**Pocket quadcopter drone: product brief**

**Who and why**
- Beginners aged 14 and up want a radio-controlled quadcopter that lives in a pocket and flies indoors.
- They crash often, and lose track of which end is the nose.

**Targets**
- 200,000 a year.
- At most 90 × 90 × 28 mm, ready to fly.
- Mass 15 g.
- Hover 0.11 h (about 6½ minutes) per charge, at 4.5 W.
- Full lift at least 1.4 times the weight.
- Holds its height when the stick is released.
- Radio range 30 m at 2.4 GHz.
- Nose and tail can be told apart from below in a dim room.

**Knocks and safety**
- Survives falls from 0.75 m onto a hard floor.
- Against a flat wall, removable guards touch before the propellers.
- A guard takes a careless 10 N finger press from any side.
- Guards come off and go on without tools.
- The battery can't be reached without a tool.

**Must work with**
- Our USB charging lead, which contains the charger: 4.2 V, 0.25 A, two-pin plug at 1.25 mm pitch. Full charge within 45 minutes.
- Our existing handset.

**Environment**
- Dry rooms, 10 to 35 °C.

**Cost and maker**
- Aim: US$6 ex works, without handset and lead.
- The maker is a plastic toy moulder with hand assembly and soldering.
- Its tools open and shut in one direction, without slides.
- Housing walls under 0.9 mm don't fill reliably over any area.

---

**Lift, speed and what fits in the box**

Mass drives everything here, so I start with the rotors. At 15 g each rotor carries 3.75 g in the hover, and 1.4 times the weight asks for 5.3 g at full throttle. I want more than that, because thin mouldings seldom come out as light as hoped.

The 90 mm limit rules out 45 mm propellers: with 2 mm between discs they span 92 mm before any guard is added. A 40 mm propeller fits and would hover on less power, but each arm grows by 2.8 mm. I take 36 mm, with rotors at (±19, ±19) mm. The discs pass 2 mm apart and span 74 mm.

With a thrust coefficient of 0.06, lift at 45,000 rpm is 0.06 × 1.2 × 750² × 0.036⁴ = 0.068 N, or 7 g each. The ideal power for that is 0.36 W. If the small blades are only 35% efficient they need 1.0 W, and 1.0 W / 4,712 rad/s is 0.22 mN m. A 6 × 12 mm coreless brushed motor is rated at 0.3 mN m at that speed, so it drives the propeller directly, without gears.

Brushless motors would last longer, but each needs a three-phase controller. A brushed one needs a single MOSFET, and the cost aim settles that. The height limit settles the length. With a 12 mm can the stack of foot, motor, shaft and hub is 24.6 mm; a 16 mm can would make it 28.6 mm.

**One cell, low in the belly**

The 4.2 V lead means one lithium cell. The hover needs 4.5 W × 0.11 h = 0.50 Wh. I choose a 130 mAh pouch, 7.5 × 15 × 20 mm and 3.6 g, which holds 0.48 Wh. The next size up would add mass that I can't spare. At 30C it gives 3.9 A; four motors at 0.7 A take 2.8 A.

A cell clipped outside would be easy to swap, but then a child can reach it. It goes inside, lengthwise in the keel, with the board above. From the floor up: bed at 2 mm, foam pad squeezed to 1.5 mm, cell, second pad, board underside at 12.5 mm. Each 2 mm pad can give a little more, so the pouch has room to swell.

**Two shells that trap the motors**

A frame with a glued canopy would need separate motor clamps. Two shells parted flat at 10 mm do both jobs: the lower has a cup for each motor, the upper a ring that centres the can and stops it 0.2 mm above its top.

Flight loads are tiny, 0.07 N per arm, so the moulding limit sets the general wall at 0.9 mm. The ring round each can and the wall behind each guard's slot are only about 0.8 mm; they must thicken, or the moulder must show that such small areas fill. Both shells are injection-moulded ABS, tough and cheap at this volume. The lower one is milky, so lamps on the board shine through it without windows: red under the front arms, another colour under the rear ones.

Motor cans vary slightly, and a plain tight bore would strain the cup. The seat is therefore 6.2 mm with three pointed ribs, 5.85 mm across at the can's lower edge. Only their tips crush. The pods stay open above and below, so air can reach the motors.

Four 1.2 × 5 mm screws clamp the board between bosses and keep the battery behind a tool. They sit about 13 mm from the motor axes, too far to hold the rings down. So each pod also has a strap on the lower shell with an eye that catches a lug on the collar by 0.35 mm. The eyes are formed where the two mould halves meet, which avoids slides.

**Guards that only cover the corners**

Full hoops protect best. But a hoop round a 36 mm disc, with 1 mm of air and a 1.6 mm bar, is 41.2 mm across and overlaps its neighbour at 38 mm pitch. Spreading the rotors would cure that, yet four hoops weigh about 1.8 g. Open bows on the outer corners come to about 1.2 g, lips included, so I take those.

Each bow reaches about 23 mm from its motor axis and plugs into the collar with a 4.4 × 1.3 mm tenon. A small sprung barb holds it, and a firm pull releases it. A flat bow would lie over 6 mm below the blades, and past about 15° of tilt a propeller would meet the wall first. So a lip, 12 mm wide and 1 mm thick, rises from the outer bar to 23 mm, just above the blade tips and 3.6 mm outside the disc. It yields near 60 × (12 × 1² / 6) / 7.6 = 16 N. For the material, polypropylene yields at about half the stress of nylon, and the tenon can't grow in this collar. Nylon it is.

**Propellers**

These are polypropylene, which bends where a stiffer plastic would snap. The blade angle falls from about 30° at the hub to 9° at the tip. A 0.75 mm bore, held to ±0.03 mm, presses 4 mm onto the 0.8 mm shaft. White ones turn clockwise, orange ones anticlockwise, so the line and the user can tell them apart.

**Board, sensors and wires**

The board is 0.8 mm FR4, an X that follows the body, with its tips running into the arms. It carries controller, gyro, radio and a barometric sensor for height hold. Rotor wash would upset that sensor, so open-cell foam under the canopy covers it.

Plugs won't fit in the arms. Each motor's leads climb a channel beside the can, which has a funnel mouth to gather them, and are soldered to lands on top of the board's tip. The antenna is about 30 mm of wire, a quarter wave at 2.4 GHz, laid round the nose under the canopy.

The slide switch is rated at 0.3 A, so it only turns on a MOSFET that carries the 2.8 A. A blocked motor draws 2 A; the controller reads a shunt, caps the total at 3.5 A and stops the motors after 0.2 s. Switch and charging socket look out of the tail through ports open to the seam, again without slides.

**Putting it together**

1. Stick a pad in the lower shell.
2. Solder switch, socket and cell to the board, with the second pad between board and cell, and lower the group in. Two ribs guide the cell and key the board.
3. Push in the motors with their leads drawn up, and solder them from above.
4. Stick the foam under the upper shell, snap the shell on, and drive the screws from below.
5. Plug in the guards, then press on the propellers with each motor supported through the open bottom of its pod.

For service, guards and propellers pull off. The cell needs the propellers off, the screws out, the latches eased and a soldering iron.

**Check against the brief**

- **Size:** met, 78 × 78 × 24.6 mm with guards, against 90 × 90 × 28 mm.
- **Mass:** missed. Motors 5.6 g, cell 3.6 g, shells about 4.9 g, and board, chips, wires, guards, propellers and small parts about 3.7 g make 17.8 g. The 0.9 mm wall is a good part of the excess. Slots in both shells, too narrow for a finger and none of them under the soft pouch, must save 1.0 g, about 1,060 mm² of opening, plus whatever the stronger guards and collars add, to bring the craft to 16.8 g. Whether the shells can spare that much and still survive falls is to be checked. Reaching 15 g would take more than half the shells' mass, so I ask the buyer whether 16.8 g will do.
- **Lift:** 4 × 7 / 17.8 = 1.6 on paper; to be tested on a low cell.
- **Hover power and time:** missed on paper. Motors at an estimated 0.31 A each take 4.6 W and the electronics 0.15 W, so about 4.7 W and 0.102 h. At 16.8 g the motors would take 4.6 × (16.8 / 17.8)^1.5 = 4.2 W, which gives 0.11 h, with nothing in hand and the cell run flat. To be tested; if it falls short, the craft must get lighter still or the cell larger.
- **Height hold, range and pairing with the handset:** to be tested.
- **Nose and tail:** marked by lamp colour; brightness through the milky shell is to be tested.
- **Falls:** to be tested. The whole craft brings 0.13 J from 0.75 m, and the guards can absorb only a share of it. At the 4 N where a tenon yields, stopping the craft would take 0.13 / 4 = 33 mm of travel, so a fall onto one guard can bend it; the stronger guards and collars must be sized for this as well.
- **Wall contact:** met. When level, the bows stand 2 mm beyond the discs. When tilted, the lips touch first: toward a wall square to the craft their top corners reach (21.4 + 5.9) / √2 = 19.3 mm from the motor axis, against 18 mm for the blades, and further toward a wall at a slant. A chair leg between two guards still reaches a propeller.
- **10 N press:** missed up and down, and just missed inward at the lip's top. At the slot's mouth the tenon yields near 60 MPa × (4.4 × 1.3² / 6) / 18.4 mm, about 4 N, and its slit part below may give sooner. The bow's two side bars yield near 60 × (2 × 1.6 × 2² / 6) / 17.4, about 7 N. Bars, tenon and collar must grow until they take 10 N, and the catch must hold 10 N from below yet still let go by hand. Inward, the root bears on the ring. But 10 N at the lip's top, 7 mm above that bearing, puts 13 N on the tenon's tip, 5.5 mm below it. At the top of the slits that makes 42 N mm, and the tenon's two rails yield near 60 × (2.4 × 1.3² / 6) = 41 N mm, so the larger tenon must cover this too. With nylon at 2,000 MPa, the same press bends the side bars and the lip inward by about 10 × 7.8² × 15 / (2,000 × 2.1) + 10 × 7.6³ / (3 × 2,000 × 1) = 2.9 mm. Corners and tenon add to that, so the lip can reach the blades, 3.6 mm away; the stronger bars and tenon must also keep it clear of them. Inward and sideways presses are to be tested.
- **Guards without tools:** met, with the propeller's blades turned aside.
- **Battery behind a tool:** met, by the four screws.
- **Charging:** the socket matches the lead's two pins and 1.25 mm pitch; the plug's shape and polarity are to be checked on a sample lead. 130 mAh at 0.25 A is 31 minutes plus the final taper, about 40; to be tested.
- **Room temperature:** motor heat at 35 °C to be tested, as are lift and flight time at 10 °C, where the cell gives less.
- **Cost:** not costed; parts, moulding and labour must be priced against the US$6 before release. Brushed motors, direct drive, slide-free moulds and soldered leads serve it.
- **Volume:** moulded and die-cut parts suit 200,000 a year; hand soldering eight motor leads per craft is the labour to watch.

**Guards too weak, shells too heavy**

The model that follows has none of these changes yet. The stronger bars, tenons, collars and catches hold up release, and so do the thin walls in the collars, the slotted shells, the costing and the buyer's answer on mass.

design.py (build123d, millimetres) builds the pieces and their assembly, and ends with product, the parts list, where each made piece names the folder of its shop programs. Its other words: bodies: what moves as one, the first standing still; joins: how the copies of a body hold; joints: a tree, each at 0 in the pose drawn; holds_by: the pair that keeps a setting, or hand, or load; stops: copies that meet at the end of a range; cables: drawn only; order: each copy with the way it comes from, and how far; show: about six seconds of the product at work; yearly: how many are made in a year; spec: the ratings, loads, sizes and flows of such a product; drives: what moves each axis; balances: it walks, flies, swims or balances; tolerances: datums, sizes and fits that matter, by piece.

FILE: design.py
"""Pocket X quadcopter with height hold: two latched and screwed shells, flight board, cell, four coreless motors, propellers and guards."""

from functools import cache
from math import copysign, cos, hypot, pi, radians, sin, sqrt, tan

from build123d import *


# Rotor square; the nose looks toward -Y
ROTOR_XY = 19
ROTOR_R = hypot(ROTOR_XY, ROTOR_XY)
SEAM_Z = 10
WALL = 0.9  # the thinnest wall that ABS fills
DRAFT = 1

# Rotors: name, direction of the arm, angle of the blades, sense (1 is anticlockwise from above)
ROTORS = (("front left", 315, 55, -1), ("rear left", 45, -55, 1), ("rear right", 135, 41, -1), ("front right", 225, -59, 1))

# Plan of the body: four hollow flanks, each (direction, waist, radius of its lean above the seam)
ARM_END = (14.3, 17.7)  # where a flank meets its pod: along the flank, and out from the middle
ARM_TRIM_R = 24.5
FLANK_DRAFT = 1.5
NOSE, TAIL = (270, 11.3, 15), (90, 12.3, 45)
LEFT, RIGHT = (0, 11.8, 45), (180, 11.8, 45)
FLANKS = (NOSE, LEFT, TAIL, RIGHT)

# Canopy
CROWN_Z, DOME_R, CANOPY_EDGE_R = 20, 54, 1.8
ARM_BLEND_R = 0.5  # where an arm runs into its collar

# Belly: a cross-section of tangent arcs (radius, turn) from the keel outward, swung about an axis high above
KEEL_Z, KEEL_ARCS, KEEL_RUN_OUT = 0.8, ((36, 8), (8, 36), (-8, -42)), 12
KEEL_AXIS_Z, KEEL_LEAN_R, KEEL_EDGE_R = 60, 300, 1.2
VENT_W, VENTS = 1.3, ((1.8, 5.9), (5.4, 6.6))  # slots across the lower edge of each side: (distance from the middle, top)
VENT_IN_X = 8.4  # their inner ends

# Coreless motor 612, with heights from the face of its end cap, which stands out of the can
MOTOR_D, CAN_L, CAP_OUT, MOTOR_Z = 6, 12, 1.2, 2.8
MOTOR_L = CAP_OUT + CAN_L
MOTOR_TOP = MOTOR_Z + MOTOR_L
SHAFT_D, SHAFT_OUT = 0.8, 5
CAN_WALL, TUBE_D, TUBE_Z = 0.25, 2, 4.2
BUSH_D, BUSH_L, BUSH_PLAY = 1.5, 1.2, 0.04
MAGNET_D, MAGNET_Z, MAGNET_L = 4.3, 5.4, 6
COIL_D, COIL_WALL, COIL_Z, COIL_TOP = 5.1, 0.2, 3.4, 12
COMMUTATOR_D, CAP_FLOOR, CAP_TOP, BRUSH_T = 1.4, 1.2, 2.8, 0.15

# Collar of the upper shell; in a pod, X points outward along the arm
COLLAR_R, SHOULDER_Z = 4.85, 14.8
RING_R, RING_TOP, RING_HOLE_R, RING_BORE_R = 3.9, 17.4, 2.25, MOTOR_D / 2 + 0.05
RING_ROOF = MOTOR_TOP + 0.2
WINDOW_W, WINDOW_ANGLES = 1.5, (68, 135, 225, 292)
PAD_W, PAD_R = 6.3, 6.1
CHEEK_R, CHEEK_TOP = 4.7, 17.2
LUG_W, LUG_R, LUG_TOP, LUG_LEAD = 3.8, PAD_R + 0.45, 10.9, 0.7

# Cup of the lower shell
CUP_R, CUP_Z = 4.15, 1.8
BAND_R, BAND_Z, BAND_BLEND = 4.6, 7.1, 0.3
FOOT_W, FOOT_ROOT_T, FOOT_CORNER_R, FOOT_ANGLES = 2.1, 1.5, 0.3, (0, 90, 270)
NOTCH_W, NOTCH_TOP, NOTCH_ANGLES = 1.7, 3.9, (45, 135, 225, 315)
STRAP_W, STRAP_IN_R, STRAP_OUT_R, STRAP_TOP, STRAP_CORNER_R = 7, PAD_R + 0.1, PAD_R + 0.1 + WALL, 12.4, 1.2
EYE_W, EYE_TOP = LUG_W + 0.4, LUG_TOP + 0.2
LEDGE_R = 2.3  # the motor stands on it
SEAT_R, SEAT_TOP, CUP_BORE_R = MOTOR_D / 2 + 0.1, 6.2, 3.3  # straight seat for the 6 mm can, and the bore over it
GRIP_FLANK, GRIP_R, GRIP_ANGLES = 30, MOTOR_D / 2 - 0.1, (0, 108, 252)  # crush ribs on the can, pointed so that their tips give and the cup's wall doesn't
DUCT_W, DUCT_R, DUCT_CORNER_R, DUCT_BULGE_R = 2, 3.8, 0.7, 2.5  # channel for the motor's leads, open at both ends
FUNNEL_W, FUNNEL_R = 3.2, 5  # its mouth, which gathers the leads as the motor goes in

GUARD_REACH, GUARD_NOSE_R, GUARD_CORNER_R = 23, 17, 3.4
GUARD_APEX, GUARD_FLARE = -1.5, 23
GUARD_BAR, GUARD_DEEP, GUARD_DRAFT, GUARD_EDGE_R = 1.6, 2, 5, 0.25
GUARD_TOP, GUARD_DROOP = 17, 5
LIP_W, LIP_T, LIP_IN_R, LIP_TOP = 12, 1, GUARD_NOSE_R - 1.4, 23  # on the outer bar; it meets a wall before the blades when the craft tilts
ROOT_IN_R, ROOT_OUT_R = RING_R + 0.02, 5.6
TENON_W, TENON_T, TENON_Z, TENON_DRAFT = 4.4, 1.3, SEAM_Z + 0.2, 0.6  # it wedges in a slot of the same taper
SLOT_R, SLOT_PLAY, SLOT_SIDE_PLAY, SLOT_LEAD = RING_R, 0.02, 0.05, 0.2
PAWL_W, PAWL_ROOT_T, PAWL_TIP_T, PAWL_TOP, SLIT_W = 1.2, 0.75, 0.6, 13.8, 0.4  # the spring between the tenon's two rails
BARB, CATCH_Z, CATCH_PLAY, CATCH_RAMP = 0.35, 11, 0.04, 12  # it goes in with about 3 N and pulls off with about 4 N

# Propeller
PROP_R, PROP_Z, BLADE_Z, PROP_TOP = 18, 17, 22, 24.6
HUB_D, HEAD_D, HEAD_Z, HEAD_ROUND = 3.1, 3.5, 20.9, 1.4
ROOT_R, ROOT_CHORD, WIDEST_R, CHORD = 1, 2.1, 10, 5.6
PITCH, PITCH_EASE_R, CAMBER, FULLNESS = 19, 5, 0.03, 0.5
BLADE_T = 0.75  # just over the thinnest wall that PP fills
DIMPLE_D, DIMPLE_DEEP = 1, 0.1  # on the crown, round the gate
HUB_BORE_D, HUB_BORE_BAND = SHAFT_D - 0.05, 0.03  # grips the 0.8 motor shaft all round, at either end of its band

# Cell 751518, 2 longer for its protection board; lengthwise in the keel between two foam pads, with its taped end at the tail
CELL_W, CELL_L, CELL_T, CELL_EDGE_R = 15, 20, 7.5, 2
CELL_Y, TAPE_L, TAPE_T = 0.5, 4.5, 5.8
BED_Z, RIB_T = 2, 1  # flat floor of the keel
CELL_PAD, CELL_PAD_Y, CELL_PAD_FITTED, FOAM_CORNER_R = (10, 12, 2), -1, 1.5, 1  # each pad gives 0.5 more for swelling
CELL_Z = BED_Z + CELL_PAD_FITTED

# Flight board
BOARD_Z, BOARD_T = CELL_Z + CELL_T + CELL_PAD_FITTED, 0.8
BOARD_TOP = BOARD_Z + BOARD_T
BOARD_GAP, BOARD_TIP_R, BOARD_CORNER_R = 0.25, 19.4, 0.5
KEY_X, KEY_PLAY = 9.7, 0.3  # two ribs key the board at its waist
LEAD_LAND, LEAD_LANDS_XY = 1.5, ((13, 12.7), (11.45, 11.1))  # square lands on top of each tip, for the supply lead and the return
ANTENNA_AT, ANTENNA_HOLE_D, CELL_PLUS_AT, CELL_MINUS_AT = (7, -0.2), 0.45, (1.4, 7), (0.8, 9.7)
SENSOR_AT, SENSOR, SENSOR_FOAM = (-5.6, 3.5), (2.5, 2, 1), (5, 5, 5)
SENSOR_FOAM_TOP = 18.8  # a wind shield, stuck under the canopy so that no adhesive meets the sensor's port

# Screws, from below through the board
SCREW_XY, SCREW_D, SCREW_L, SCREW_HEAD_D, SCREW_HEAD_H = (10.2, 8.8), 1.2, 5, 2.3, 1
SCREW_Z, CLEARANCE_D, PILOT_D, WELL_D = BOARD_Z - 0.8, 1.5, 1, 2.7
LOWER_BOSS_R, UPPER_BOSS_R = WELL_D / 2 + WALL, 1.4
SCREWS = [(sx * SCREW_XY[0], sy * SCREW_XY[1]) for sx in (1, -1) for sy in (1, -1)]

# Slide switch (MSK-12C02, PCM12 pattern) and charge socket (PicoBlade 53048, 1.25 pitch) in the tail
SWITCH, SWITCH_FRONT = (6.7, 2.6, 1.4), 1.6
SWITCH_TURN, SWITCH_DEEP = -8, 3.3  # square to the hollow tail, so that the knob stands 1 proud both off and on
KNOB, SWITCH_TRAVEL, PEG_D, PEG_X, PEG_Y = (1.3, 2.5, 0.8), 1.5, 0.9, 1.5, 0.33
SOCKET_AT, SOCKET, SOCKET_FRONT = (4.2, 7.5), (4.25, 5.5, 3.4), 4.45
PIN_PITCH, PIN_HOLE_D, PIN_D = 1.25, 0.5, 0.32
TONGUE_TOP = BOARD_TOP - 0.1

LOW = (Align.CENTER, Align.CENTER, Align.MIN)
AFT = (Align.CENTER, Align.MIN, Align.MIN)


def lean(height, angle=DRAFT):
    return height * tan(radians(angle))


def pod(direction, z=0):
    """The place of the pod on the arm that points in that direction."""
    return Rot(0, 0, direction) * Pos(ROTOR_R, 0, z)


BOSSES = [Location((x, y), 0 if x > 0 else 180) for x, y in SCREWS]
PODS = [pod(direction) for _, direction, _, _ in ROTORS]
LEAD_LANDS = [[(copysign(x, place.position.X), copysign(y, place.position.Y)) for x, y in LEAD_LANDS_XY] for place in PODS]
GUARD_PLANE = Plane(Pos(ROOT_IN_R, 0, GUARD_TOP - GUARD_DEEP / 2) * Rot(0, GUARD_DROOP, 0) * Pos(-ROOT_IN_R, 0))


def turned(*outline):
    """A ring or disc about Z from its outline (radius, z)."""
    with BuildPart() as part:
        with BuildSketch(Plane.XZ):
            with BuildLine():
                Polyline(*outline, close=True)
            make_face()
        revolve(axis=Axis.Z)
    return part.part


def drafted(width, z, draft):
    """A band seen along X: it has its width at height z, and narrows upward by the draft."""
    with BuildSketch(Plane.YZ) as band:
        low, high = (width / 2 - lean(level - z, draft) for level in (0, RING_TOP))
        Polygon((-low, 0), (low, 0), (high, RING_TOP), (-high, RING_TOP), align=None)
    return band.sketch


def strip(ring, width, z=0, draft=0):
    """The part of a ring that lies toward +X, within a width."""
    with BuildPart() as part:
        add(ring)
        extrude(drafted(width, z, draft), ROTOR_XY, mode=Mode.INTERSECT)
    return part.part


# ---------------------------------------------------------------- body


def flank_radius(waist):
    along, out = ARM_END
    return (along**2 + (out - waist) ** 2) / (2 * (out - waist))


def flank_place(flank):
    """The upright axis about which a flank curves."""
    direction, waist, _ = flank
    return Rot(0, 0, direction) * Pos(waist + flank_radius(waist), 0)


SWITCH_PLACE = Pos(flank_place(TAIL).position) * Rot(0, 0, SWITCH_TURN) * Pos(0, -flank_radius(TAIL[1]) - SWITCH_DEEP)
PORTS = ((SWITCH_PLACE * Pos(0, SWITCH_DEEP), KNOB[0] + SWITCH_TRAVEL + 2, BOARD_TOP + SWITCH[2] + 0.6),
         (Pos(SOCKET_AT[0], TAIL[1]), SOCKET[0] + 0.6, BOARD_TOP + SOCKET[2] + 0.3))  # (place, width, top)


def flank_at(flank, way, height, inset=0):
    """A flank's radius at a height from the seam; it leans in up the canopy (way 1) and down the belly (way -1)."""
    _, waist, lean_r = flank
    lean_r = lean_r if way > 0 else KEEL_LEAN_R
    return flank_radius(waist) + lean_r * cos(radians(FLANK_DRAFT)) - sqrt((lean_r - inset) ** 2 - (height + lean_r * sin(radians(FLANK_DRAFT))) ** 2)


def flank_cut(flank, way, inset):
    """The hollow of one flank."""
    start, middle, end = [(flank_at(flank, way, height, inset), SEAM_Z + way * height) for height in (-2, 5, 10.5)]
    with BuildPart() as part:
        with BuildSketch(Plane.XZ):
            with BuildLine():
                ThreePointArc(start, middle, end)
                Polyline(end, (0, end[1]), (0, start[1]), start)
            make_face()
        revolve(axis=Axis.Z)
    return flank_place(flank) * part.part


def flank_edges(part, flat_z):
    """The edges along which a body's skin meets its four flanks."""
    upright = part.faces().filter_by(lambda face: abs(face.normal_at().Z) < 0.45)
    ends = upright.filter_by(GeomType.CYLINDER).edges()
    return [edge for edge in upright.filter_by(GeomType.TORUS).edges() if edge not in ends and abs(edge.center().Z - flat_z) > 0.1]


@cache
def canopy(inset=0):
    """The upper body as a solid, or the room inside it."""
    with BuildPart() as part:
        with Locations((0, 0, CROWN_Z - DOME_R)):
            Sphere(DOME_R - inset, rotation=(90, 90, 0))
        with Locations((0, 0, SEAM_Z)):
            Cylinder(ARM_TRIM_R, CROWN_Z, align=LOW, mode=Mode.INTERSECT)
        for flank in FLANKS:
            add(flank_cut(flank, 1, inset), mode=Mode.SUBTRACT)
        fillet(flank_edges(part, SEAM_Z), CANOPY_EDGE_R - inset)
    return part.part


@cache
def belly(inset=0):
    """The lower body as a solid, or the room inside it."""
    swing, top = Axis((0, 0, KEEL_AXIS_Z), (1, 0, 0)), SEAM_Z + 1.5
    with BuildPart() as part:
        with BuildSketch(Plane.XZ) as section:
            with BuildLine():
                (radius, turn), *others = KEEL_ARCS
                arc = CenterArc((0, KEEL_Z + radius), radius - inset, 270 - turn, 2 * turn)
                with BuildLine():
                    for radius, turn in others:
                        arc = JernArc(arc @ 1, arc % 1, abs(radius - inset), turn)
                    end = PolarLine(arc @ 1, KEEL_RUN_OUT, direction=arc % 1) @ 1
                    Polyline(end, (end.X, CROWN_Z), (0, CROWN_Z))
                    mirror(about=Plane.YZ)
            make_face()
        revolve(section.sketch.rotate(swing, -25), swing, 50)
        Cylinder(ARM_TRIM_R, top, align=LOW, mode=Mode.INTERSECT)
        for flank in FLANKS:
            add(flank_cut(flank, -1, inset), mode=Mode.SUBTRACT)
        fillet(flank_edges(part, top), KEEL_EDGE_R - inset)
        split(bisect_by=Plane.XY.offset(SEAM_Z), keep=Keep.BOTTOM)
    return part.part


def guard_plan(inset=0):
    """The rounded wedge of a guard, seen from above."""
    apex, far = GUARD_APEX + inset / sin(radians(GUARD_FLARE)), 2 * GUARD_REACH
    with BuildSketch() as plan:
        Polygon((apex, 0), (apex + far, -lean(far, GUARD_FLARE)), (apex + far, lean(far, GUARD_FLARE)), align=None)
        with Locations(Pos(GUARD_REACH - GUARD_NOSE_R, 0) * Rot(0, 0, 180)):
            Circle(GUARD_NOSE_R - inset, mode=Mode.INTERSECT)
        fillet([corner for corner in plan.vertices() if abs(corner.Y) > 1], GUARD_CORNER_R - inset)
    return plan.sketch


def tenon(bottom, top, play=0, side_play=0):
    """A guard's tenon, curved about the motor; with play, the collar's slot for it. Its outer face flares into the shoulder."""
    inner, outer, ease = SLOT_R - play, SLOT_R + TENON_T + play, lean(SHOULDER_Z - bottom, TENON_DRAFT)
    return strip(turned((inner + ease, bottom), (outer - ease, bottom), (outer, SHOULDER_Z - SLOT_LEAD), (outer + SLOT_LEAD, SHOULDER_Z), (outer + SLOT_LEAD, top),
                        (inner - lean(top - SHOULDER_Z, TENON_DRAFT), top)), TENON_W + 2 * side_play, SHOULDER_Z, -TENON_DRAFT)


# ---------------------------------------------------------------- upper shell


@cache
def collar():
    """The outside of a collar: barrel, ring, the pad that takes the guard, and the latch lug."""
    with BuildPart() as part:
        add(turned((0, SEAM_Z), (COLLAR_R, SEAM_Z), (COLLAR_R - lean(SHOULDER_Z - SEAM_Z), SHOULDER_Z), (RING_R, SHOULDER_Z),
                   (RING_R - lean(RING_TOP - SHOULDER_Z, 2), RING_TOP), (0, RING_TOP)))
        _, shoulder, top = part.edges().filter_by(GeomType.CIRCLE).group_by(Axis.Z)
        fillet([shoulder.sort_by(SortBy.RADIUS)[-1], top[0]], 0.3)
        with BuildPart():  # pad
            add(strip(turned((RING_BORE_R, SEAM_Z), (PAD_R, SEAM_Z), (PAD_R - lean(SHOULDER_Z - SEAM_Z, 0.6), SHOULDER_Z), (CHEEK_R, SHOULDER_Z),
                             (CHEEK_R - lean(CHEEK_TOP - SHOULDER_Z, 3), CHEEK_TOP), (RING_BORE_R, CHEEK_TOP)), PAD_W, SEAM_Z, 0.6))
            extrude(Pos(0, 0, SHOULDER_Z) * guard_plan(-0.05), RING_TOP - SHOULDER_Z, taper=-DRAFT, mode=Mode.SUBTRACT)
        add(strip(turned((COLLAR_R, SEAM_Z - LUG_LEAD), (PAD_R, SEAM_Z - LUG_LEAD), (LUG_R, SEAM_Z), (LUG_R, LUG_TOP), (COLLAR_R, LUG_TOP)), LUG_W))
        add(tenon(SEAM_Z, RING_TOP, SLOT_PLAY, SLOT_SIDE_PLAY), mode=Mode.SUBTRACT)
    return part.part


@cache
def collar_room():
    """The inside of a collar: bore, motor seat, the hub's opening and four windows."""
    bore, roof = COLLAR_R - WALL, SHOULDER_Z - WALL
    with BuildPart() as part:
        add(turned((0, SEAM_Z), (bore, SEAM_Z), (bore - lean(roof - SEAM_Z), roof), (RING_BORE_R + 0.3, roof), (RING_BORE_R + lean(RING_ROOF - roof, 0.6), roof + 0.3),
                   (RING_BORE_R, RING_ROOF), (RING_HOLE_R, RING_ROOF), (RING_HOLE_R - lean(RING_TOP - RING_ROOF), RING_TOP), (0, RING_TOP)))
        # Wall behind the guard's slot, with a notch in which the barb catches
        add(strip(turned((RING_BORE_R + 0.25, SEAM_Z), (COLLAR_R, SEAM_Z), (COLLAR_R, SHOULDER_Z), (RING_BORE_R, SHOULDER_Z), (RING_BORE_R + 0.045, SEAM_Z + 0.3)),
                  TENON_W + 1.4, roof, -DRAFT), mode=Mode.SUBTRACT)
        add(strip(turned((0, SEAM_Z), (SLOT_R + 0.2, SEAM_Z), (SLOT_R + 0.15, CATCH_Z), (0, CATCH_Z)), PAWL_W + SLIT_W, CATCH_Z, DRAFT))
        # The bore runs on upward through each window
        with Locations(*[Rot(0, 0, angle) for angle in WINDOW_ANGLES]):
            add(strip(turned((0, SEAM_Z), (bore + 0.05, SEAM_Z), (bore + 0.05 - lean(RING_ROOF - SEAM_Z, 0.6), RING_ROOF), (0, RING_ROOF)), WINDOW_W, RING_ROOF, DRAFT))
    return part.part


@cache
def upper_outside():
    with BuildPart() as part:
        add(canopy())
        with Locations(*PODS):
            add(collar())
        fillet(part.edges(Select.NEW).filter_by(lambda edge: edge.center().Z > SEAM_Z + 0.1), ARM_BLEND_R)
    return part.part


@cache
def upper_room():
    """All that the upper shell is hollowed by."""
    with BuildPart() as part:
        add(canopy(WALL))
        # Screw bosses, with 0.6 of room over each tip
        pilot_top = SCREW_Z + SCREW_L + 0.6
        with Locations(*BOSSES):
            add(turned((0, BOARD_TOP), (UPPER_BOSS_R, BOARD_TOP), (UPPER_BOSS_R + lean(CROWN_Z - BOARD_TOP), CROWN_Z), (0, CROWN_Z)), mode=Mode.SUBTRACT)
            add(turned((0, BOARD_TOP), (PILOT_D / 2 + 0.2, BOARD_TOP), (PILOT_D / 2, BOARD_TOP + 0.2), (PILOT_D / 2, pilot_top), (0, pilot_top)))
        with Locations(*PODS):
            add(collar_room())
        # Ports for the switch and the charge socket, open to the seam
        for place, width, top in PORTS:
            with BuildSketch(Plane.XY.offset(SEAM_Z)):
                with Locations(place):
                    Rectangle(width + 2 * lean(top - SEAM_Z), 4)
            extrude(amount=top - SEAM_Z, taper=DRAFT)
    return part.part


def make_upper_shell():
    with BuildPart() as part:
        add(upper_outside())
        add(upper_room(), mode=Mode.SUBTRACT)
    return part.part


# ---------------------------------------------------------------- lower shell


@cache
def cup():
    """The outside of a cup: barrel, band, feet, the bulge over the duct, and the latch strap."""
    with BuildPart() as part:
        add(turned((0, CUP_Z), (CUP_R - FOOT_ROOT_T, CUP_Z), (CUP_R - WALL - 0.05, 0), (CUP_R, 0), (CUP_R + lean(BAND_Z), BAND_Z - BAND_BLEND), (BAND_R, BAND_Z),
                   (BAND_R + lean(SEAM_Z - BAND_Z, 2), SEAM_Z), (0, SEAM_Z)))
        with BuildPart(mode=Mode.SUBTRACT):  # between the feet
            Cylinder(BAND_R, CUP_Z, align=LOW)
            with BuildSketch(Plane.YZ) as foot:
                Trapezoid(FOOT_W, BAND_Z, 90 + 2 * DRAFT, align=(Align.CENTER, Align.MIN))
                fillet(foot.vertices().group_by(Axis.Y)[0], FOOT_CORNER_R)
            for angle in FOOT_ANGLES:
                extrude(Rot(0, 0, angle) * foot.sketch, 2 * BAND_R, mode=Mode.SUBTRACT)
        with Locations((DUCT_BULGE_R - DUCT_R - WALL - 0.05, 0, CUP_Z)):
            Cone(DUCT_BULGE_R, DUCT_BULGE_R + lean(SEAM_Z - CUP_Z), SEAM_Z - CUP_Z, align=LOW)
        with BuildPart():  # strap
            rise = STRAP_TOP - SEAM_Z
            add(turned((CUP_R, BAND_Z), (STRAP_OUT_R - 0.6, BAND_Z), (STRAP_OUT_R - 0.2, BAND_Z + 0.6), (STRAP_OUT_R, SEAM_Z), (STRAP_OUT_R - lean(rise, 0.6), STRAP_TOP),
                       (STRAP_IN_R + 0.25, STRAP_TOP), (STRAP_IN_R, STRAP_TOP - 0.35), (STRAP_IN_R - lean(rise, 0.6), SEAM_Z), (CUP_R, SEAM_Z)))
            with BuildSketch(Plane.YZ) as face:
                side = [(STRAP_W / 2 - lean(abs(z - SEAM_Z)), z) for z in (0, SEAM_Z, STRAP_TOP)]
                Polygon(*side, *[(-y, z) for y, z in side[::-1]], align=None)
                fillet(face.vertices().group_by(Axis.Y)[-1], STRAP_CORNER_R)
                Trapezoid(EYE_W + 2 * lean(EYE_TOP), EYE_TOP, 90 - DRAFT, align=(Align.CENTER, Align.MIN), mode=Mode.SUBTRACT)
            extrude(amount=2 * STRAP_OUT_R, mode=Mode.INTERSECT)
    return part.part


def grip_rib():
    """A pointed crush rib, with a lead-in at its top."""
    half, top = lean(CUP_R - GRIP_R, GRIP_FLANK), BAND_Z + 0.5
    with BuildPart() as part:
        with BuildSketch(Plane.XY.offset(MOTOR_Z)):
            Polygon((GRIP_R, 0), (CUP_R, -half), (CUP_R, half), align=None)
        extrude(amount=top - MOTOR_Z, taper=0.6)
        add(turned((0, SEAT_TOP - 0.1), (GRIP_R, SEAT_TOP - 0.1), (CUP_BORE_R + 0.1, top), (0, top)), mode=Mode.SUBTRACT)
    return part.part


@cache
def cup_room():
    """The inside of a cup: the motor's seat with its ledge and crush ribs, and the duct."""
    mouth = BAND_R - WALL
    with BuildPart() as part:
        add(turned((0, CUP_Z), (LEDGE_R, CUP_Z), (LEDGE_R + lean(MOTOR_Z - CUP_Z), MOTOR_Z), (SEAT_R - 0.1, MOTOR_Z), (SEAT_R, MOTOR_Z + CAP_OUT), (SEAT_R, SEAT_TOP),
                   (CUP_BORE_R, SEAT_TOP + 0.4), (CUP_BORE_R + lean(BAND_Z - SEAT_TOP), BAND_Z + 0.6), (mouth, BAND_Z + 1.2), (mouth + lean(SEAM_Z - BAND_Z), SEAM_Z), (0, SEAM_Z)))
        with Locations(*[Rot(0, 0, angle) for angle in GRIP_ANGLES]):
            add(grip_rib(), mode=Mode.SUBTRACT)
        with BuildSketch(Plane.XY.offset(CUP_Z)):
            with Locations((-DUCT_R / 2, 0)):
                RectangleRounded(DUCT_R, DUCT_W, DUCT_CORNER_R)
        extrude(amount=SEAM_Z - CUP_Z, taper=-DRAFT)
        for z, reach, width in ((BAND_Z + 0.4, DUCT_R, DUCT_W), (SEAM_Z, FUNNEL_R, FUNNEL_W)):
            with BuildSketch(Plane.XY.offset(z)):
                with Locations((-reach / 2, 0)):
                    RectangleRounded(reach, width, DUCT_CORNER_R)
        loft()
    return part.part


@cache
def lower_fittings():
    """Screw bosses, two ribs that guide the cell and key the board, the cell's flat bed, and two tongues that close the ports."""
    with BuildPart() as part:
        with Locations(*BOSSES):
            add(turned((0, 0), (LOWER_BOSS_R + lean(SCREW_Z, 0.6), 0), (LOWER_BOSS_R, SCREW_Z), (LOWER_BOSS_R - 0.5, BOARD_Z), (0, BOARD_Z)))
        for x, y in SCREWS:
            with BuildSketch(Plane.XY.offset(SEAM_Z)):
                with Locations((x, y)):
                    SlotCenterPoint((0.15 * x, -0.07 * y), (0, 0), WELL_D)
            extrude(amount=-SEAM_Z, taper=-DRAFT)
        inner, wall = CELL_W / 2 + 0.5, LEFT[1] - WALL - 0.1
        with BuildPart():  # ribs
            with BuildSketch(Plane.XY.offset(TONGUE_TOP)):
                Rectangle(2 * ROTOR_XY, RIB_T)
            extrude(amount=-TONGUE_TOP, taper=-0.6)
            with BuildSketch(Plane.XZ):
                Polygon((inner - lean(BOARD_Z), 0), (wall + 2, 0), (wall + 2, SEAM_Z), (wall, SEAM_Z), (wall - 0.3, TONGUE_TOP), (KEY_X + 0.2, TONGUE_TOP),
                        (KEY_X, BOARD_Z), (inner + 0.5, BOARD_Z), (inner, BOARD_Z - 1), align=None)
                mirror(about=Plane.YZ)
            extrude(amount=2 * RIB_T, both=True, mode=Mode.INTERSECT)
        Box(CELL_W, CELL_L, BED_Z, align=LOW)
        with BuildPart():  # tongues
            rise, radius, thick = TONGUE_TOP - SEAM_Z, flank_radius(TAIL[1]), WALL + 0.2
            add(flank_place(TAIL) * turned((radius, 0), (radius + thick + lean(TONGUE_TOP), 0), (radius + thick, TONGUE_TOP), (radius + lean(rise, 3.5), TONGUE_TOP), (radius, SEAM_Z)))
            with BuildSketch():
                for place, width, _ in PORTS:
                    with Locations(place):
                        Rectangle(width - 0.2 + 2 * lean(SEAM_Z), 6)
            extrude(amount=TONGUE_TOP, taper=DRAFT, mode=Mode.INTERSECT)
    return part.part


@cache
def lower_uprights():
    """The part of the fittings that stands above the seam."""
    with BuildPart() as part:
        add(lower_fittings())
        split(bisect_by=Plane.XY.offset(SEAM_Z), keep=Keep.TOP)
    return part.part


@cache
def lower_outside():
    with BuildPart() as part:
        add(belly())
        with Locations(*PODS):
            add(cup())
    return part.part


@cache
def lower_room():
    """All that the lower shell is hollowed by from above."""
    with BuildPart() as part:
        add(belly(WALL))
        add(lower_fittings(), mode=Mode.SUBTRACT)
        with Locations(*PODS):
            add(cup_room())
    return part.part


@cache
def lower_openings():
    """What opens the lower shell from below: the cups' notches, the vents, and the screws' wells."""
    with BuildPart() as part:
        with Locations(*[place * Rot(0, 0, angle) for place in PODS for angle in NOTCH_ANGLES]):
            add(strip(turned((LEDGE_R - 0.4, 0), (BAND_R, 0), (BAND_R, NOTCH_TOP), (LEDGE_R - 0.2, NOTCH_TOP)), NOTCH_W, NOTCH_TOP, DRAFT))
        for y, top in VENTS:
            with BuildSketch(Plane.XY.offset(top)):
                with GridLocations(2 * LEFT[1], 2 * y, 2, 2):
                    SlotOverall(2 * (LEFT[1] - VENT_IN_X), VENT_W)
            extrude(amount=-top, taper=-DRAFT)
        with Locations(*BOSSES):
            add(turned((0, 0), (WELL_D / 2 + lean(SCREW_Z, 0.6), 0), (WELL_D / 2, SCREW_Z), (CLEARANCE_D / 2, SCREW_Z), (CLEARANCE_D / 2, BOARD_Z), (0, BOARD_Z)))
    return part.part


def make_lower_shell():
    with BuildPart() as part:
        add(lower_outside())
        add(lower_room(), mode=Mode.SUBTRACT)
        add(lower_uprights())
        add(lower_openings(), mode=Mode.SUBTRACT)
    return part.part


# ---------------------------------------------------------------- guard and propellers


def barb_relief():
    """The strip over a guard's barb, kept clear so that the mould can reach down to it; its floor is the ramp by which the guard pulls off."""
    face, edge, root = SLOT_R + lean(SHOULDER_Z - CATCH_Z, TENON_DRAFT) + 0.01, SLOT_R - BARB - 0.2, CATCH_Z - CATCH_PLAY
    return strip(turned((edge, root - lean(face - edge, CATCH_RAMP)), (face, root), (face + lean(RING_TOP - root, TENON_DRAFT), RING_TOP), (edge - 0.6, RING_TOP)),
                 PAWL_W + SLIT_W + 0.1, CATCH_Z, -DRAFT)


def make_guard():
    with BuildPart() as part:
        with BuildSketch(GUARD_PLANE):
            add(guard_plan())
            split(bisect_by=Plane.YZ.offset(1))
        extrude(amount=GUARD_DEEP / 2, both=True, taper=GUARD_DRAFT)
        with BuildSketch(GUARD_PLANE):
            add(guard_plan(GUARD_BAR))
            Circle(ROOT_OUT_R, mode=Mode.SUBTRACT)
        extrude(amount=GUARD_DEEP / 2, both=True, taper=-GUARD_DRAFT, mode=Mode.SUBTRACT)
        fillet(part.faces().filter_by(GUARD_PLANE).edges().filter_by(lambda edge: edge.center().X > ROOT_IN_R), GUARD_EDGE_R)
        # Lip on the outer bar, up to the blades' height
        with BuildPart():
            rise, lip_out_r = LIP_TOP - SHOULDER_Z, LIP_IN_R + LIP_T
            slope = lean(rise, 0.6)
            add(Pos(GUARD_REACH - GUARD_NOSE_R, 0) * turned((LIP_IN_R, SHOULDER_Z), (lip_out_r, SHOULDER_Z), (lip_out_r - slope, LIP_TOP - 0.2), (lip_out_r - slope - 0.2, LIP_TOP),
                                                            (LIP_IN_R + slope + 0.2, LIP_TOP), (LIP_IN_R + slope, LIP_TOP - 0.2)))
            with BuildSketch(Plane.YZ):
                with Locations((0, SHOULDER_Z)):
                    Trapezoid(LIP_W, rise, 90 - DRAFT, align=(Align.CENTER, Align.MIN))
            extrude(amount=GUARD_REACH, mode=Mode.INTERSECT)
        # The root bears on the ring
        waist, eased = GUARD_TOP - GUARD_DEEP / 2, ROOT_IN_R + lean(GUARD_DEEP / 2, GUARD_DRAFT)
        add(turned((0, SHOULDER_Z), (eased, SHOULDER_Z), (ROOT_IN_R, waist), (eased, GUARD_TOP - 0.2), (eased + 0.45, RING_TOP), (0, RING_TOP)), mode=Mode.SUBTRACT)
        # Shoulder, and a tenon of full thickness down to its chamfered tip
        seat, inner, outer = SHOULDER_Z + 0.7, SLOT_R + lean(SHOULDER_Z - TENON_Z, TENON_DRAFT), SLOT_R + TENON_T
        add(strip(turned((SLOT_R + 0.3, SHOULDER_Z), (ROOT_OUT_R - 0.1, SHOULDER_Z), (ROOT_OUT_R - 0.1, seat), (SLOT_R + 0.3, seat)), TENON_W + 0.2))
        with BuildPart() as post:
            add(tenon(TENON_Z, GUARD_TOP))
            split(bisect_by=GUARD_PLANE, keep=Keep.BOTTOM)
            chamfer(post.faces().sort_by(Axis.Z)[0].edges(), SLOT_LEAD)
        # Barb, on a pawl that is freed by two slits and thinned from behind
        add(strip(turned((inner - BARB, CATCH_Z - 0.3), (inner + 0.05, TENON_Z), (inner + 0.3, TENON_Z), (inner + 0.3, CATCH_Z + 0.1), (inner - BARB, CATCH_Z + 0.1)), PAWL_W + SLIT_W))
        with BuildSketch(Plane.YZ) as slits:
            with Locations((0, PAWL_TOP)), GridLocations(PAWL_W + SLIT_W, 0, 2, 1):
                Trapezoid(SLIT_W + 2 * lean(PAWL_TOP - SEAM_Z, TENON_DRAFT), PAWL_TOP - SEAM_Z, 90 - TENON_DRAFT, align=(Align.CENTER, Align.MAX))
            fillet(slits.vertices().group_by(Axis.Y)[-1], 0.15)
        extrude(amount=ROOT_OUT_R, mode=Mode.SUBTRACT)
        add(strip(turned((inner + PAWL_TIP_T, SEAM_Z), (ROOT_OUT_R, SEAM_Z), (ROOT_OUT_R, PAWL_TOP), (outer, PAWL_TOP), (inner + PAWL_ROOT_T, PAWL_TOP - 0.2)), PAWL_W + SLIT_W), mode=Mode.SUBTRACT)
        add(barb_relief(), mode=Mode.SUBTRACT)
    return part.part


def blade_slope(radius):
    """The tangent of the blade angle: a constant pitch, eased toward the hub."""
    return PITCH / (2 * pi * hypot(radius, PITCH_EASE_R))


def blade_rows():
    """(radius, chord in plan, thickness): a parabola from the root to the widest chord, an ellipse from there to the tip."""
    inner = [(r, CHORD - (CHORD - ROOT_CHORD) * ((WIDEST_R - r) / (WIDEST_R - ROOT_R)) ** 2, BLADE_T) for r in range(ROOT_R, WIDEST_R)]
    turns = [radians(7 * k) for k in range(13)]
    return inner + [(WIDEST_R + (PROP_R - WIDEST_R) * sin(t), CHORD * cos(t), BLADE_T * cos(t) ** 0.1) for t in turns]


def blade_section(radius, chord, thick):
    """A cambered lens whose leading edge stands high."""
    slope = blade_slope(radius)

    def spot(turn):
        y, up = cos(turn) * chord / 2, sin(turn) * (1 + FULLNESS * cos(turn) ** 2)
        return Vector(radius, -y, BLADE_Z - PROP_Z + y * slope + up * hypot(1, slope) * thick / 2 + CAMBER * chord * sin(turn) ** 2)

    quarters, step = [], pi / 6
    for first in (0, 3, 6, 9):
        ends = [(spot((k + 0.001) * step) - spot((k - 0.001) * step)) / 0.002 for k in (first, first + 3)]
        quarters.append(Edge.make_spline([spot((first + k) * step) for k in range(4)], ends, parameters=list(range(4)), scale=False))
    return Face(Wire(quarters))


def make_clockwise_propeller():
    head, top, depth = HEAD_Z - PROP_Z, PROP_TOP - PROP_Z, MOTOR_TOP + SHAFT_OUT - PROP_Z
    with BuildPart() as blade:
        loft([blade_section(*row) for row in blade_rows()])
    with BuildPart() as part:
        add(turned((0, 0), (HUB_D / 2 - lean(head), 0), (HUB_D / 2, head - 0.5), (HEAD_D / 2, head), (HEAD_D / 2, top), (0, top)))
        fillet(part.edges().sort_by(Axis.Z)[-1], HEAD_ROUND)
        with PolarLocations(0, 2):
            add(blade.part)
        add(turned((0, 0), (HUB_BORE_D / 2 + 0.2, 0), (HUB_BORE_D / 2, 0.3), (HUB_BORE_D / 2, depth), (0, depth)), mode=Mode.SUBTRACT)
        add(turned((0, top - DIMPLE_DEEP), (DIMPLE_D / 2 - DIMPLE_DEEP, top - DIMPLE_DEEP), (DIMPLE_D / 2, top), (0, top)), mode=Mode.SUBTRACT)
    return part.part


def make_anticlockwise_propeller():
    with BuildPart() as part:
        add(make_clockwise_propeller())
        mirror(about=Plane.XZ, mode=Mode.REPLACE)
    return part.part


# ---------------------------------------------------------------- board and foams


def board_outline():
    """The X of the board: it follows the inside of the canopy, and has a slot for each key."""
    with BuildSketch() as outline:
        Circle(BOARD_TIP_R)
        for flank in FLANKS:
            with Locations(flank_place(flank)):
                Circle(flank_at(flank, 1, BOARD_TOP - SEAM_Z, WALL) + BOARD_GAP, mode=Mode.SUBTRACT)
        fillet(outline.vertices(), BOARD_CORNER_R)
        with PolarLocations(KEY_X - KEY_PLAY + 2, 2):
            RectangleRounded(4, RIB_T + 2 * KEY_PLAY, BOARD_CORNER_R, mode=Mode.SUBTRACT)
    return outline.sketch


def make_flight_board():
    with BuildPart() as part:
        extrude(board_outline(), BOARD_T)
        with Locations(*SCREWS):
            Hole(CLEARANCE_D / 2)
        with Locations(ANTENNA_AT):
            Hole(ANTENNA_HOLE_D / 2)
        with Locations(SOCKET_AT), GridLocations(PIN_PITCH, 0, 2, 1):
            Hole(PIN_HOLE_D / 2)
        with Locations(SWITCH_PLACE * Pos(0, PEG_Y)), GridLocations(2 * PEG_X, 0, 2, 1):
            Hole(PEG_D / 2)
    return part.part


def foam(width, length, thick):
    with BuildPart() as part:
        with BuildSketch():
            RectangleRounded(width, length, FOAM_CORNER_R)
        extrude(amount=thick)
    return part.part


def make_cell_pad():
    return foam(*CELL_PAD)


def make_sensor_foam():
    return foam(*SENSOR_FOAM)


# ---------------------------------------------------------------- bought parts


def tube(outer_d, inner_d, bottom, top):
    return turned((inner_d / 2, bottom), (outer_d / 2, bottom), (outer_d / 2, top), (inner_d / 2, top))


def make_motor_can():
    """Drawn steel can with the central tube that carries magnet and bushes."""
    with BuildPart() as part:
        add(tube(MOTOR_D, BUSH_D, CAP_OUT, MOTOR_L))
        fillet(part.edges().group_by(Axis.Z)[-1].sort_by(SortBy.RADIUS)[-1], CAN_WALL)
        add(tube(MOTOR_D - 2 * CAN_WALL, TUBE_D, 0, MOTOR_L - CAN_WALL), mode=Mode.SUBTRACT)
        Cylinder(TUBE_D / 2, TUBE_Z, align=LOW, mode=Mode.SUBTRACT)
    return part.part


def make_motor_magnet():
    with BuildPart() as part:
        add(tube(MAGNET_D, TUBE_D, MAGNET_Z, MAGNET_Z + MAGNET_L))
    return part.part


def make_motor_bush():
    with BuildPart() as part:
        add(tube(BUSH_D, SHAFT_D + BUSH_PLAY, 0, BUSH_L))
    return part.part


def make_motor_end_cap():
    """Plastic cap with the thrust face for the shaft's tail and two brush leaves."""
    outer = MOTOR_D - 2 * CAN_WALL
    with BuildPart() as part:
        Cylinder(outer / 2, CAP_FLOOR, align=LOW)
        add(tube(outer, outer - 1.2, CAP_FLOOR, CAP_TOP))
        with Locations((0, 0, CAP_FLOOR + 0.6)), PolarLocations(COMMUTATOR_D / 2 + 0.02, 2):
            Box(BRUSH_T, 2.2, 0.6, align=Align.MIN)
    return part.part


def make_motor_shaft():
    with BuildPart() as part:
        with Locations((0, 0, CAP_FLOOR + 0.03)):
            Cylinder(SHAFT_D / 2, MOTOR_L + SHAFT_OUT - CAP_FLOOR - 0.03, align=LOW)
        chamfer(part.edges().filter_by(GeomType.CIRCLE), 0.1)
    return part.part


def make_motor_winding():
    """Self-supporting copper cup on its plastic hub and commutator."""
    with BuildPart() as part:
        add(tube(COIL_D, COIL_D - 2 * COIL_WALL, COIL_Z, COIL_TOP))
        add(tube(COIL_D, SHAFT_D, COIL_Z, COIL_Z + 0.4))
        add(tube(COMMUTATOR_D, SHAFT_D, CAP_FLOOR + 0.3, TUBE_Z - 0.1))
    return part.part


def make_cell():
    """Foil pouch, thinner where the protection strip is taped over its tabs."""
    with BuildPart() as part:
        with BuildSketch(Plane.XZ.offset(CELL_L / 2)):
            RectangleRounded(CELL_W, CELL_T, CELL_EDGE_R, align=(Align.CENTER, Align.MIN))
        extrude(amount=TAPE_L - CELL_L)
        fillet(part.faces().sort_by(Axis.Y)[0].edges(), 0.6)
        with BuildSketch(Plane.XZ.offset(TAPE_L - CELL_L / 2)):
            with Locations((0, 0.3)):
                RectangleRounded(CELL_W - 0.6, TAPE_T - 0.3, CELL_EDGE_R, align=(Align.CENTER, Align.MIN))
        extrude(amount=-TAPE_L)
        fillet(part.faces().sort_by(Axis.Y)[-1].edges(), 0.6)
    return part.part


def make_pressure_sensor():
    with BuildPart() as part:
        Box(*SENSOR, align=LOW)
        with Locations((SENSOR[0] / 4, 0, SENSOR[2])):
            Hole(0.15, SENSOR[2] / 2)
    return part.part


def make_switch_body():
    with BuildPart() as part:
        with Locations((0, SWITCH_FRONT - SWITCH[1])):
            Box(*SWITCH, align=AFT)
        with Locations((0, SWITCH_FRONT - 1.8, 0.25)):
            Box(KNOB[0] + SWITCH_TRAVEL + 1.2, 1.4, KNOB[2] + 0.1, align=AFT, mode=Mode.SUBTRACT)
            Box(KNOB[0] + SWITCH_TRAVEL + 0.2, 2, KNOB[2] + 0.1, align=AFT, mode=Mode.SUBTRACT)
        with Locations((0, PEG_Y, -0.5)), GridLocations(2 * PEG_X, 0, 2, 1):
            Cylinder(PEG_D / 2 - 0.05, 0.5, align=LOW)
        with Locations(*[(x, SWITCH_FRONT - SWITCH[1] - 0.9) for x in (2.25, -0.75, -2.25)]):
            Box(0.4, 0.9, 0.15, align=AFT)
    return part.part


def make_switch_slider():
    with BuildPart() as part:
        with Locations((0, SWITCH_FRONT - 1.75, 0.3)):
            Box(KNOB[0], 1.75 + KNOB[1], KNOB[2], align=AFT)
            chamfer(part.edges().filter_by(Axis.Z).group_by(Axis.Y)[-1], 0.1)
            Box(KNOB[0] + 1.2, 1.3, KNOB[2], align=AFT)
    return part.part


def make_charge_socket():
    """Nylon shroud with a keyway and two bent pins."""
    with BuildPart() as part:
        with Locations((0, SOCKET_FRONT - SOCKET[1])):
            Box(*SOCKET, align=AFT)
        with Locations((0, SOCKET_FRONT - 3.2, 0.5)):
            Box(SOCKET[0] - 0.9, 3.2, SOCKET[2] - 1, align=AFT, mode=Mode.SUBTRACT)
            Box(SOCKET[0] - 2.2, 3.2, SOCKET[2], align=AFT, mode=Mode.SUBTRACT)
        with GridLocations(PIN_PITCH, 0, 2, 1):
            with Locations((0, 0, 1.2)):
                Box(PIN_D, SOCKET_FRONT - 0.8, 0.5, align=AFT)
            with Locations((0, 0, -BOARD_T - 0.4)):
                Cylinder(PIN_D / 2, BOARD_T + 0.4, align=LOW)
    return part.part


def make_screw():
    """Thread-forming pan head screw with a cross recess."""
    with BuildPart() as part:
        add(turned((0, -SCREW_L), (0.1, -SCREW_L), (SCREW_D / 2, 0.8 * SCREW_D - SCREW_L), (SCREW_D / 2, 0), (SCREW_HEAD_D / 2, 0), (SCREW_HEAD_D / 2, SCREW_HEAD_H), (0, SCREW_HEAD_H)))
        fillet(part.edges().sort_by(Axis.Z)[-1], 0.4)
        with BuildSketch(Plane.XY.offset(SCREW_HEAD_H)):
            Rectangle(1.3, 0.35)
            Rectangle(0.35, 1.3)
        extrude(amount=-0.6, mode=Mode.SUBTRACT)
    return part.part


# ---------------------------------------------------------------- wiring


def wire(d, colour, place, *way):
    """A lead on the frame through (point, direction) pairs that are given in a place's own coordinates."""
    turn = Location((0, 0, 0), place.orientation)
    return {"d": d, "finish": f"{colour} plastic", "through": [["frame", list((place * Pos(*at)).position), list((turn * Pos(*heading)).position)] for at, heading in way]}

def motor_lead(place, side, land, colour):
    """From the end cap, up the duct, in a slack arch along the arm and flat onto its land on the board's tip."""
    d, bend, up, inward = 0.4, 1.3, (0, 0, 1), (-1, 0, 0)
    y, duct, (tip, across, _) = side * 0.3, d / 2 + 0.1 - DUCT_R, (place.inverse() * Pos(*land)).position
    low, high = MOTOR_Z - 0.85, BOARD_TOP + 1.1
    return wire(d, colour, place, ((0.6, y, MOTOR_Z), (-1, 0, -0.75)), ((duct + bend, y, low), inward), ((duct, y, low + bend), up), ((duct, y, BOARD_Z - bend), up),
                ((duct - bend, y, BOARD_Z + 0.5), (-1, 0, 0.45)), ((tip + 2, y, high), inward), ((tip - 0.3, across + y, BOARD_TOP + d / 2), inward))


def cell_lead(pad, colour):
    """From under the cell's tape, across its end and up to a land under the board; long enough to lay the cell aside."""
    d, (x, y), tape = 0.8, pad, CELL_Z + TAPE_T
    return wire(d, colour, Location(), ((1 - CELL_W / 2, y, tape - 0.1), (1, 0, 0.6)), ((-4, y, tape + 0.7), (1, 0, 0)), ((-1.2, y, tape + 1.3), (1, 0, 0.7)), ((x + 0.9, y, BOARD_Z - d / 2), (1, 0, 0)))


def antenna():
    """A quarter wave of insulated wire, laid under the canopy round the nose."""
    (x, y), z = ANTENNA_AT, BOARD_TOP + 2.5
    return wire(0.5, "grey", Location(), ((x, y, BOARD_TOP), (0, 0, 1)), ((x, y - 2.5, z), (0, -1, 0)), ((x, y - 4.5, z), (0, -1, 0)),
                ((x - 3, y - 7.5, z), (-1, 0, 0)), ((3 - x, y - 7.5, z), (-1, 0, 0)), ((-x, y - 4.5, z), (0, 1, 0)), ((-x, y + 0.5, z), (0, 1, 0)))


if __name__ == "__main__":
    guard, clockwise, anticlockwise = make_guard(), make_clockwise_propeller(), make_anticlockwise_propeller()
    can, magnet, bush, end_cap, shaft, winding = make_motor_can(), make_motor_magnet(), make_motor_bush(), make_motor_end_cap(), make_motor_shaft(), make_motor_winding()
    screw, cell_pad = make_screw(), make_cell_pad()
    motors = [place * Pos(0, 0, MOTOR_Z) for place in PODS]
    hubs = [pod(direction, PROP_Z) * Rot(0, 0, blades - direction) for _, direction, blades, _ in ROTORS]
    assembly = Compound(children=[
        Location() * make_lower_shell(),  # Lower shell-1
        Location() * make_upper_shell(),  # Upper shell-1
        Location((0, CELL_Y, CELL_Z)) * make_cell(),  # Cell-1
        Location((0, CELL_PAD_Y, BOARD_Z - CELL_PAD[2])) * cell_pad,  # Cell pad-1
        Location((0, CELL_PAD_Y, BED_Z)) * cell_pad,  # Cell pad-2
        Location((0, 0, BOARD_Z)) * make_flight_board(),  # Flight board-1
        Location((*SENSOR_AT, BOARD_TOP)) * make_pressure_sensor(),  # Pressure sensor-1
        Location((*SENSOR_AT, SENSOR_FOAM_TOP - SENSOR_FOAM[2])) * make_sensor_foam(),  # Sensor foam-1
        SWITCH_PLACE * Pos(0, 0, BOARD_TOP) * make_switch_body(),  # Switch body-1
        SWITCH_PLACE * Pos(-SWITCH_TRAVEL / 2, 0, BOARD_TOP) * make_switch_slider(),  # Switch slider-1
        Location((*SOCKET_AT, BOARD_TOP)) * make_charge_socket(),  # Charge socket-1
        *[Location((x, y, SCREW_Z), (180, 0, 0)) * screw for x, y in SCREWS],  # Screw
        *[place * can for place in motors],  # Motor can
        *[place * magnet for place in motors],  # Motor magnet
        *[place * Pos(0, 0, z) * bush for place in motors for z in (TUBE_Z, MOTOR_L - BUSH_L)],  # Motor bush
        *[place * end_cap for place in motors],  # Motor end cap
        *[place * shaft for place in motors],  # Motor shaft
        *[place * winding for place in motors],  # Motor winding
        *[place * guard for place in PODS],  # Guard
        *[place * clockwise for place in hubs[0::2]],  # Clockwise propeller
        *[place * anticlockwise for place in hubs[1::2]],  # Anticlockwise propeller
    ])

MOTOR = "coreless DC motor 612, can 6 x 12 mm, 3.7 V 2.6 W, 45000 rpm under load"  # bought as two clockwise and two anticlockwise
SLIDE_SWITCH = "slide switch SPDT MSK-12C02, PCM12 pattern, 2.5 mm knob with detent, 6 V 0.3 A"  # it switches only the gate of Q5
NUMBERS = range(1, len(ROTORS) + 1)
PROPELLERS = ["Clockwise propeller-1", "Anticlockwise propeller-1", "Clockwise propeller-2", "Anticlockwise propeller-2"]
UP, DOWN = [0, 0, 1], [0, 0, -1]


def spin(*turns):
    """Turns of the four rotors since the start, each in its own sense."""
    return {name: 360 * count for (name, *_), count in zip(ROTORS, turns)}


product = {
    "name": "Pocket X quadcopter with height hold",
    "yearly": 200000,
    "pieces": {
        "Lower shell": {"folder": "lower_shell", "material": "ABS", "finish": "#d9dadf plastic"},  # milky: the lamps shine through it
        "Upper shell": {"folder": "upper_shell", "material": "ABS", "finish": "#101012 plastic"},
        "Guard": {"folder": "guard", "material": "PA6", "finish": "#ececf6 plastic"},
        "Clockwise propeller": {"folder": "clockwise_propeller", "material": "PP", "finish": "#ececf6 plastic"},
        "Anticlockwise propeller": {"folder": "anticlockwise_propeller", "material": "PP", "finish": "#ffa04a plastic"},
        "Flight board": {"folder": "flight_board", "material": "FR4", "finish": "green plastic"},
        "Cell pad": {"folder": "cell_pad", "material": "foam", "finish": "black foam"},
        "Sensor foam": {"folder": "sensor_foam", "material": "foam", "finish": "black foam"},
        "Cell": {"bought": "lithium polymer cell 751518, 3.7 V 130 mAh 30C, 2C charge, with protection board, 7.5 x 15 x 20 mm overall",
                 "material": "aluminium", "finish": "aluminium", "grams": 3.6},  # a soft foil pouch
        "Pressure sensor": {"bought": "barometric pressure sensor BMP280", "material": "stainless steel 304", "finish": "steel", "grams": 0.01},  # a steel lid on laminate
        "Switch body": {"bought": SLIDE_SWITCH, "material": "stainless steel 304", "finish": "steel", "grams": 0.08},  # a steel frame on nylon
        "Switch slider": {"bought": SLIDE_SWITCH, "material": "PA6", "finish": "black plastic", "grams": 0.01},
        "Charge socket": {"bought": "socket PicoBlade 53048-0210, 2 pins, 1.25 mm, 1 A", "material": "PA6", "finish": "#efe9d8 plastic", "grams": 0.07},
        "Screw": {"bought": "TAPPING 1.2x5"},
        "Motor can": {"bought": MOTOR, "material": "steel DC01", "finish": "nickel", "grams": 0.56},
        "Motor magnet": {"bought": MOTOR, "material": "sintered steel", "finish": "dark grey paint", "grams": 0.51},
        "Motor bush": {"bought": MOTOR, "material": "sintered bronze", "finish": "bronze", "grams": 0.01},
        "Motor end cap": {"bought": MOTOR, "material": "PA6", "finish": "#efe9d8 plastic", "grams": 0.05},
        "Motor shaft": {"bought": MOTOR, "material": "stainless steel 420", "finish": "steel", "grams": 0.07},
        "Motor winding": {"bought": MOTOR, "material": "copper", "finish": "copper", "grams": 0.19},  # enamelled wire that fills 70% of the cup, on a plastic hub
    },
    "bodies": {
        "frame": ["Lower shell-1"],
        **{f"{name} rotor": [f"Motor shaft-{n}", f"Motor winding-{n}", blades] for n, (name, *_), blades in zip(NUMBERS, ROTORS, PROPELLERS)},
        "slider": ["Switch slider-1"],
    },
    "joins": [
        ["Upper shell-1", "Lower shell-1", "snap"],
        *[[part, "Flight board-1", "solder"] for part in ("Pressure sensor-1", "Switch body-1", "Charge socket-1")],
        ["Sensor foam-1", "Upper shell-1", "glue"],
        ["Cell pad-1", "Flight board-1", "glue"],
        ["Cell pad-1", "Cell-1", "glue"],
        ["Cell pad-2", "Lower shell-1", "glue"],
        ["Cell pad-2", "Cell-1", "glue"],
        *[[f"Motor can-{n}", "Lower shell-1", "press"] for n in NUMBERS],
        *[[f"Guard-{n}", "Upper shell-1", "snap"] for n in NUMBERS],
        *[[blades, f"Motor shaft-{n}", "press"] for n, blades in zip(NUMBERS, PROPELLERS)],
    ],
    "joints": [
        *[{"name": name, "type": "hinge", "on": "frame", "moves": f"{name} rotor", "at": list(pod(direction, MOTOR_TOP).position), "axis": [0, 0, sense]}
          for name, direction, _, sense in ROTORS],
        {"name": "power", "type": "slide", "on": "frame", "moves": "slider", "at": list((SWITCH_PLACE * Pos(0, 0, BOARD_TOP + SWITCH[2] / 2)).position),
         "axis": list(Plane(SWITCH_PLACE).x_dir), "range": [0, SWITCH_TRAVEL], "holds_by": ["Switch slider-1", "Switch body-1"]},
    ],
    "stops": [{"joint": "power", "at": at, "between": ["Switch slider-1", "Switch body-1"]} for at in (0, SWITCH_TRAVEL)],
    # Direct drive: 0.3 mN m at 45,000 rpm, where a propeller lifts 7 g at a thrust coefficient of 0.06; peak is the stall torque
    "drives": [{"joint": name, "by": [f"Motor can-{n}", f"Motor shaft-{n}"], "rated": 0.0003, "peak": 0.0009, "speed": 45000 * 6, "brake": False}
               for n, (name, *_) in zip(NUMBERS, ROTORS)],
    "balances": True,
    # The press fit alone holds and drives a propeller: its core pin is ground to suit, and the bore is gauged
    "tolerances": {name: {"features": [{"at": [HUB_BORE_D / 2, 0, (MOTOR_TOP + SHAFT_OUT - PROP_Z) / 2], "size": [-HUB_BORE_BAND, HUB_BORE_BAND]}]}
                   for name in ("Clockwise propeller", "Anticlockwise propeller")},
    # Supply rails
    #   Charge  4.2 V, 0.25 A: from the USB lead, whose plug holds the charger and its lamp, through socket J1 straight to VBAT; about 40 minutes
    #   VBAT  3.7 V, 2.8 A at full throttle (3.9 A allowed): cell, by its red and black leads to the lands BT1; it returns through the 10 milliohm shunt R15
    #   VSW   3.7 V, 2.8 A: VBAT through the high-side MOSFET Q5, which the slide switch turns on; switching off cuts all drives
    #   +3V0  3.0 V, 40 mA: regulator U5, for controller U1, gyro U2, radio U3 and pressure sensor U4
    # Loads and inputs
    #   Front left motor, 0.7 A: Q1, lands M1, red and blue leads      Rear left motor, 0.7 A: Q2, lands M2, white and black leads
    #   Rear right motor, 0.7 A: Q3, lands M3, red and blue leads      Front right motor, 0.7 A: Q4, lands M4, white and black leads
    #   Gyro and pressure sensor: I2C on the board. Radio: SPI1 on the board, wire antenna in hole TP5. Four LEDs under the board's arms, red in front.
    #   A stalled motor draws 2 A. The controller reads the shunt each millisecond, holds the sum to 3.5 A by the throttle, and stops all four motors
    #   when the current stays 0.5 A over what the throttle asks for 0.2 s; the cell's protection board cuts a short. There are no brakes, encoders or fans.
    "cables": [
        *[motor_lead(place, side, land, colour) for place, lands, (*_, sense) in zip(PODS, LEAD_LANDS, ROTORS)
          for side, land, colour in zip((1, -1), lands, ("red", "blue") if sense < 0 else ("white", "black"))],
        cell_lead(CELL_PLUS_AT, "red"),
        cell_lead(CELL_MINUS_AT, "black"),
        antenna(),
    ],
    # The cell's leads are soldered before it is stuck to its pad. Each motor goes in with its leads drawn up taut toward the arm, and they are soldered from above
    "order": [
        {"put": ["Lower shell-1"]},
        {"put": ["Cell pad-2"], "from": UP, "travel": 15},
        {"group": "board", "steps": [
            {"put": ["Flight board-1"]},
            {"put": ["Pressure sensor-1", "Charge socket-1"], "from": UP, "travel": 8},
            {"put": ["Switch body-1", "Switch slider-1"], "from": UP, "travel": 8},
            {"put": ["Cell pad-1"], "from": DOWN, "travel": 8},
            {"put": ["Cell-1"], "from": DOWN, "travel": 8},
        ]},
        {"put": ["@board"], "from": UP, "travel": 15},
        *[{"put": [*(f"Motor {part}-{n}" for part in ("can", "magnet", "end cap", "shaft", "winding")), f"Motor bush-{2 * n - 1}", f"Motor bush-{2 * n}"],
           "from": UP, "travel": 18} for n in NUMBERS],
        {"group": "top", "steps": [{"put": ["Upper shell-1"]}, {"put": ["Sensor foam-1"], "from": DOWN, "travel": 12}]},
        {"put": ["@top"], "from": UP, "travel": 15},
        {"put": [f"Screw-{n}" for n in NUMBERS], "from": DOWN, "travel": 18},
        {"put": [f"Guard-{n}" for n in NUMBERS], "from": UP, "travel": 12},
        {"put": PROPELLERS, "from": UP, "travel": 10},
    ],
    "show": [
        {"move": {"power": SWITCH_TRAVEL}, "seconds": 0.5},
        {"light": True, "seconds": 0.4},
        {"move": spin(1, 1, 1, 1), "seconds": 0.8},
        {"move": spin(6, 6, 6, 6), "seconds": 1.4, "steady": True},
        {"move": spin(8, 10, 10, 8), "seconds": 1, "steady": True},
        {"move": spin(12, 12, 14, 10), "seconds": 1, "steady": True},
        {"move": spin(14, 14, 16, 12), "seconds": 1},
    ],
    "spec": {"grams": 15, "size": [78, 78, 24.6], "volts": 3.7, "watts": 4.5, "run_hours": 0.11},
}
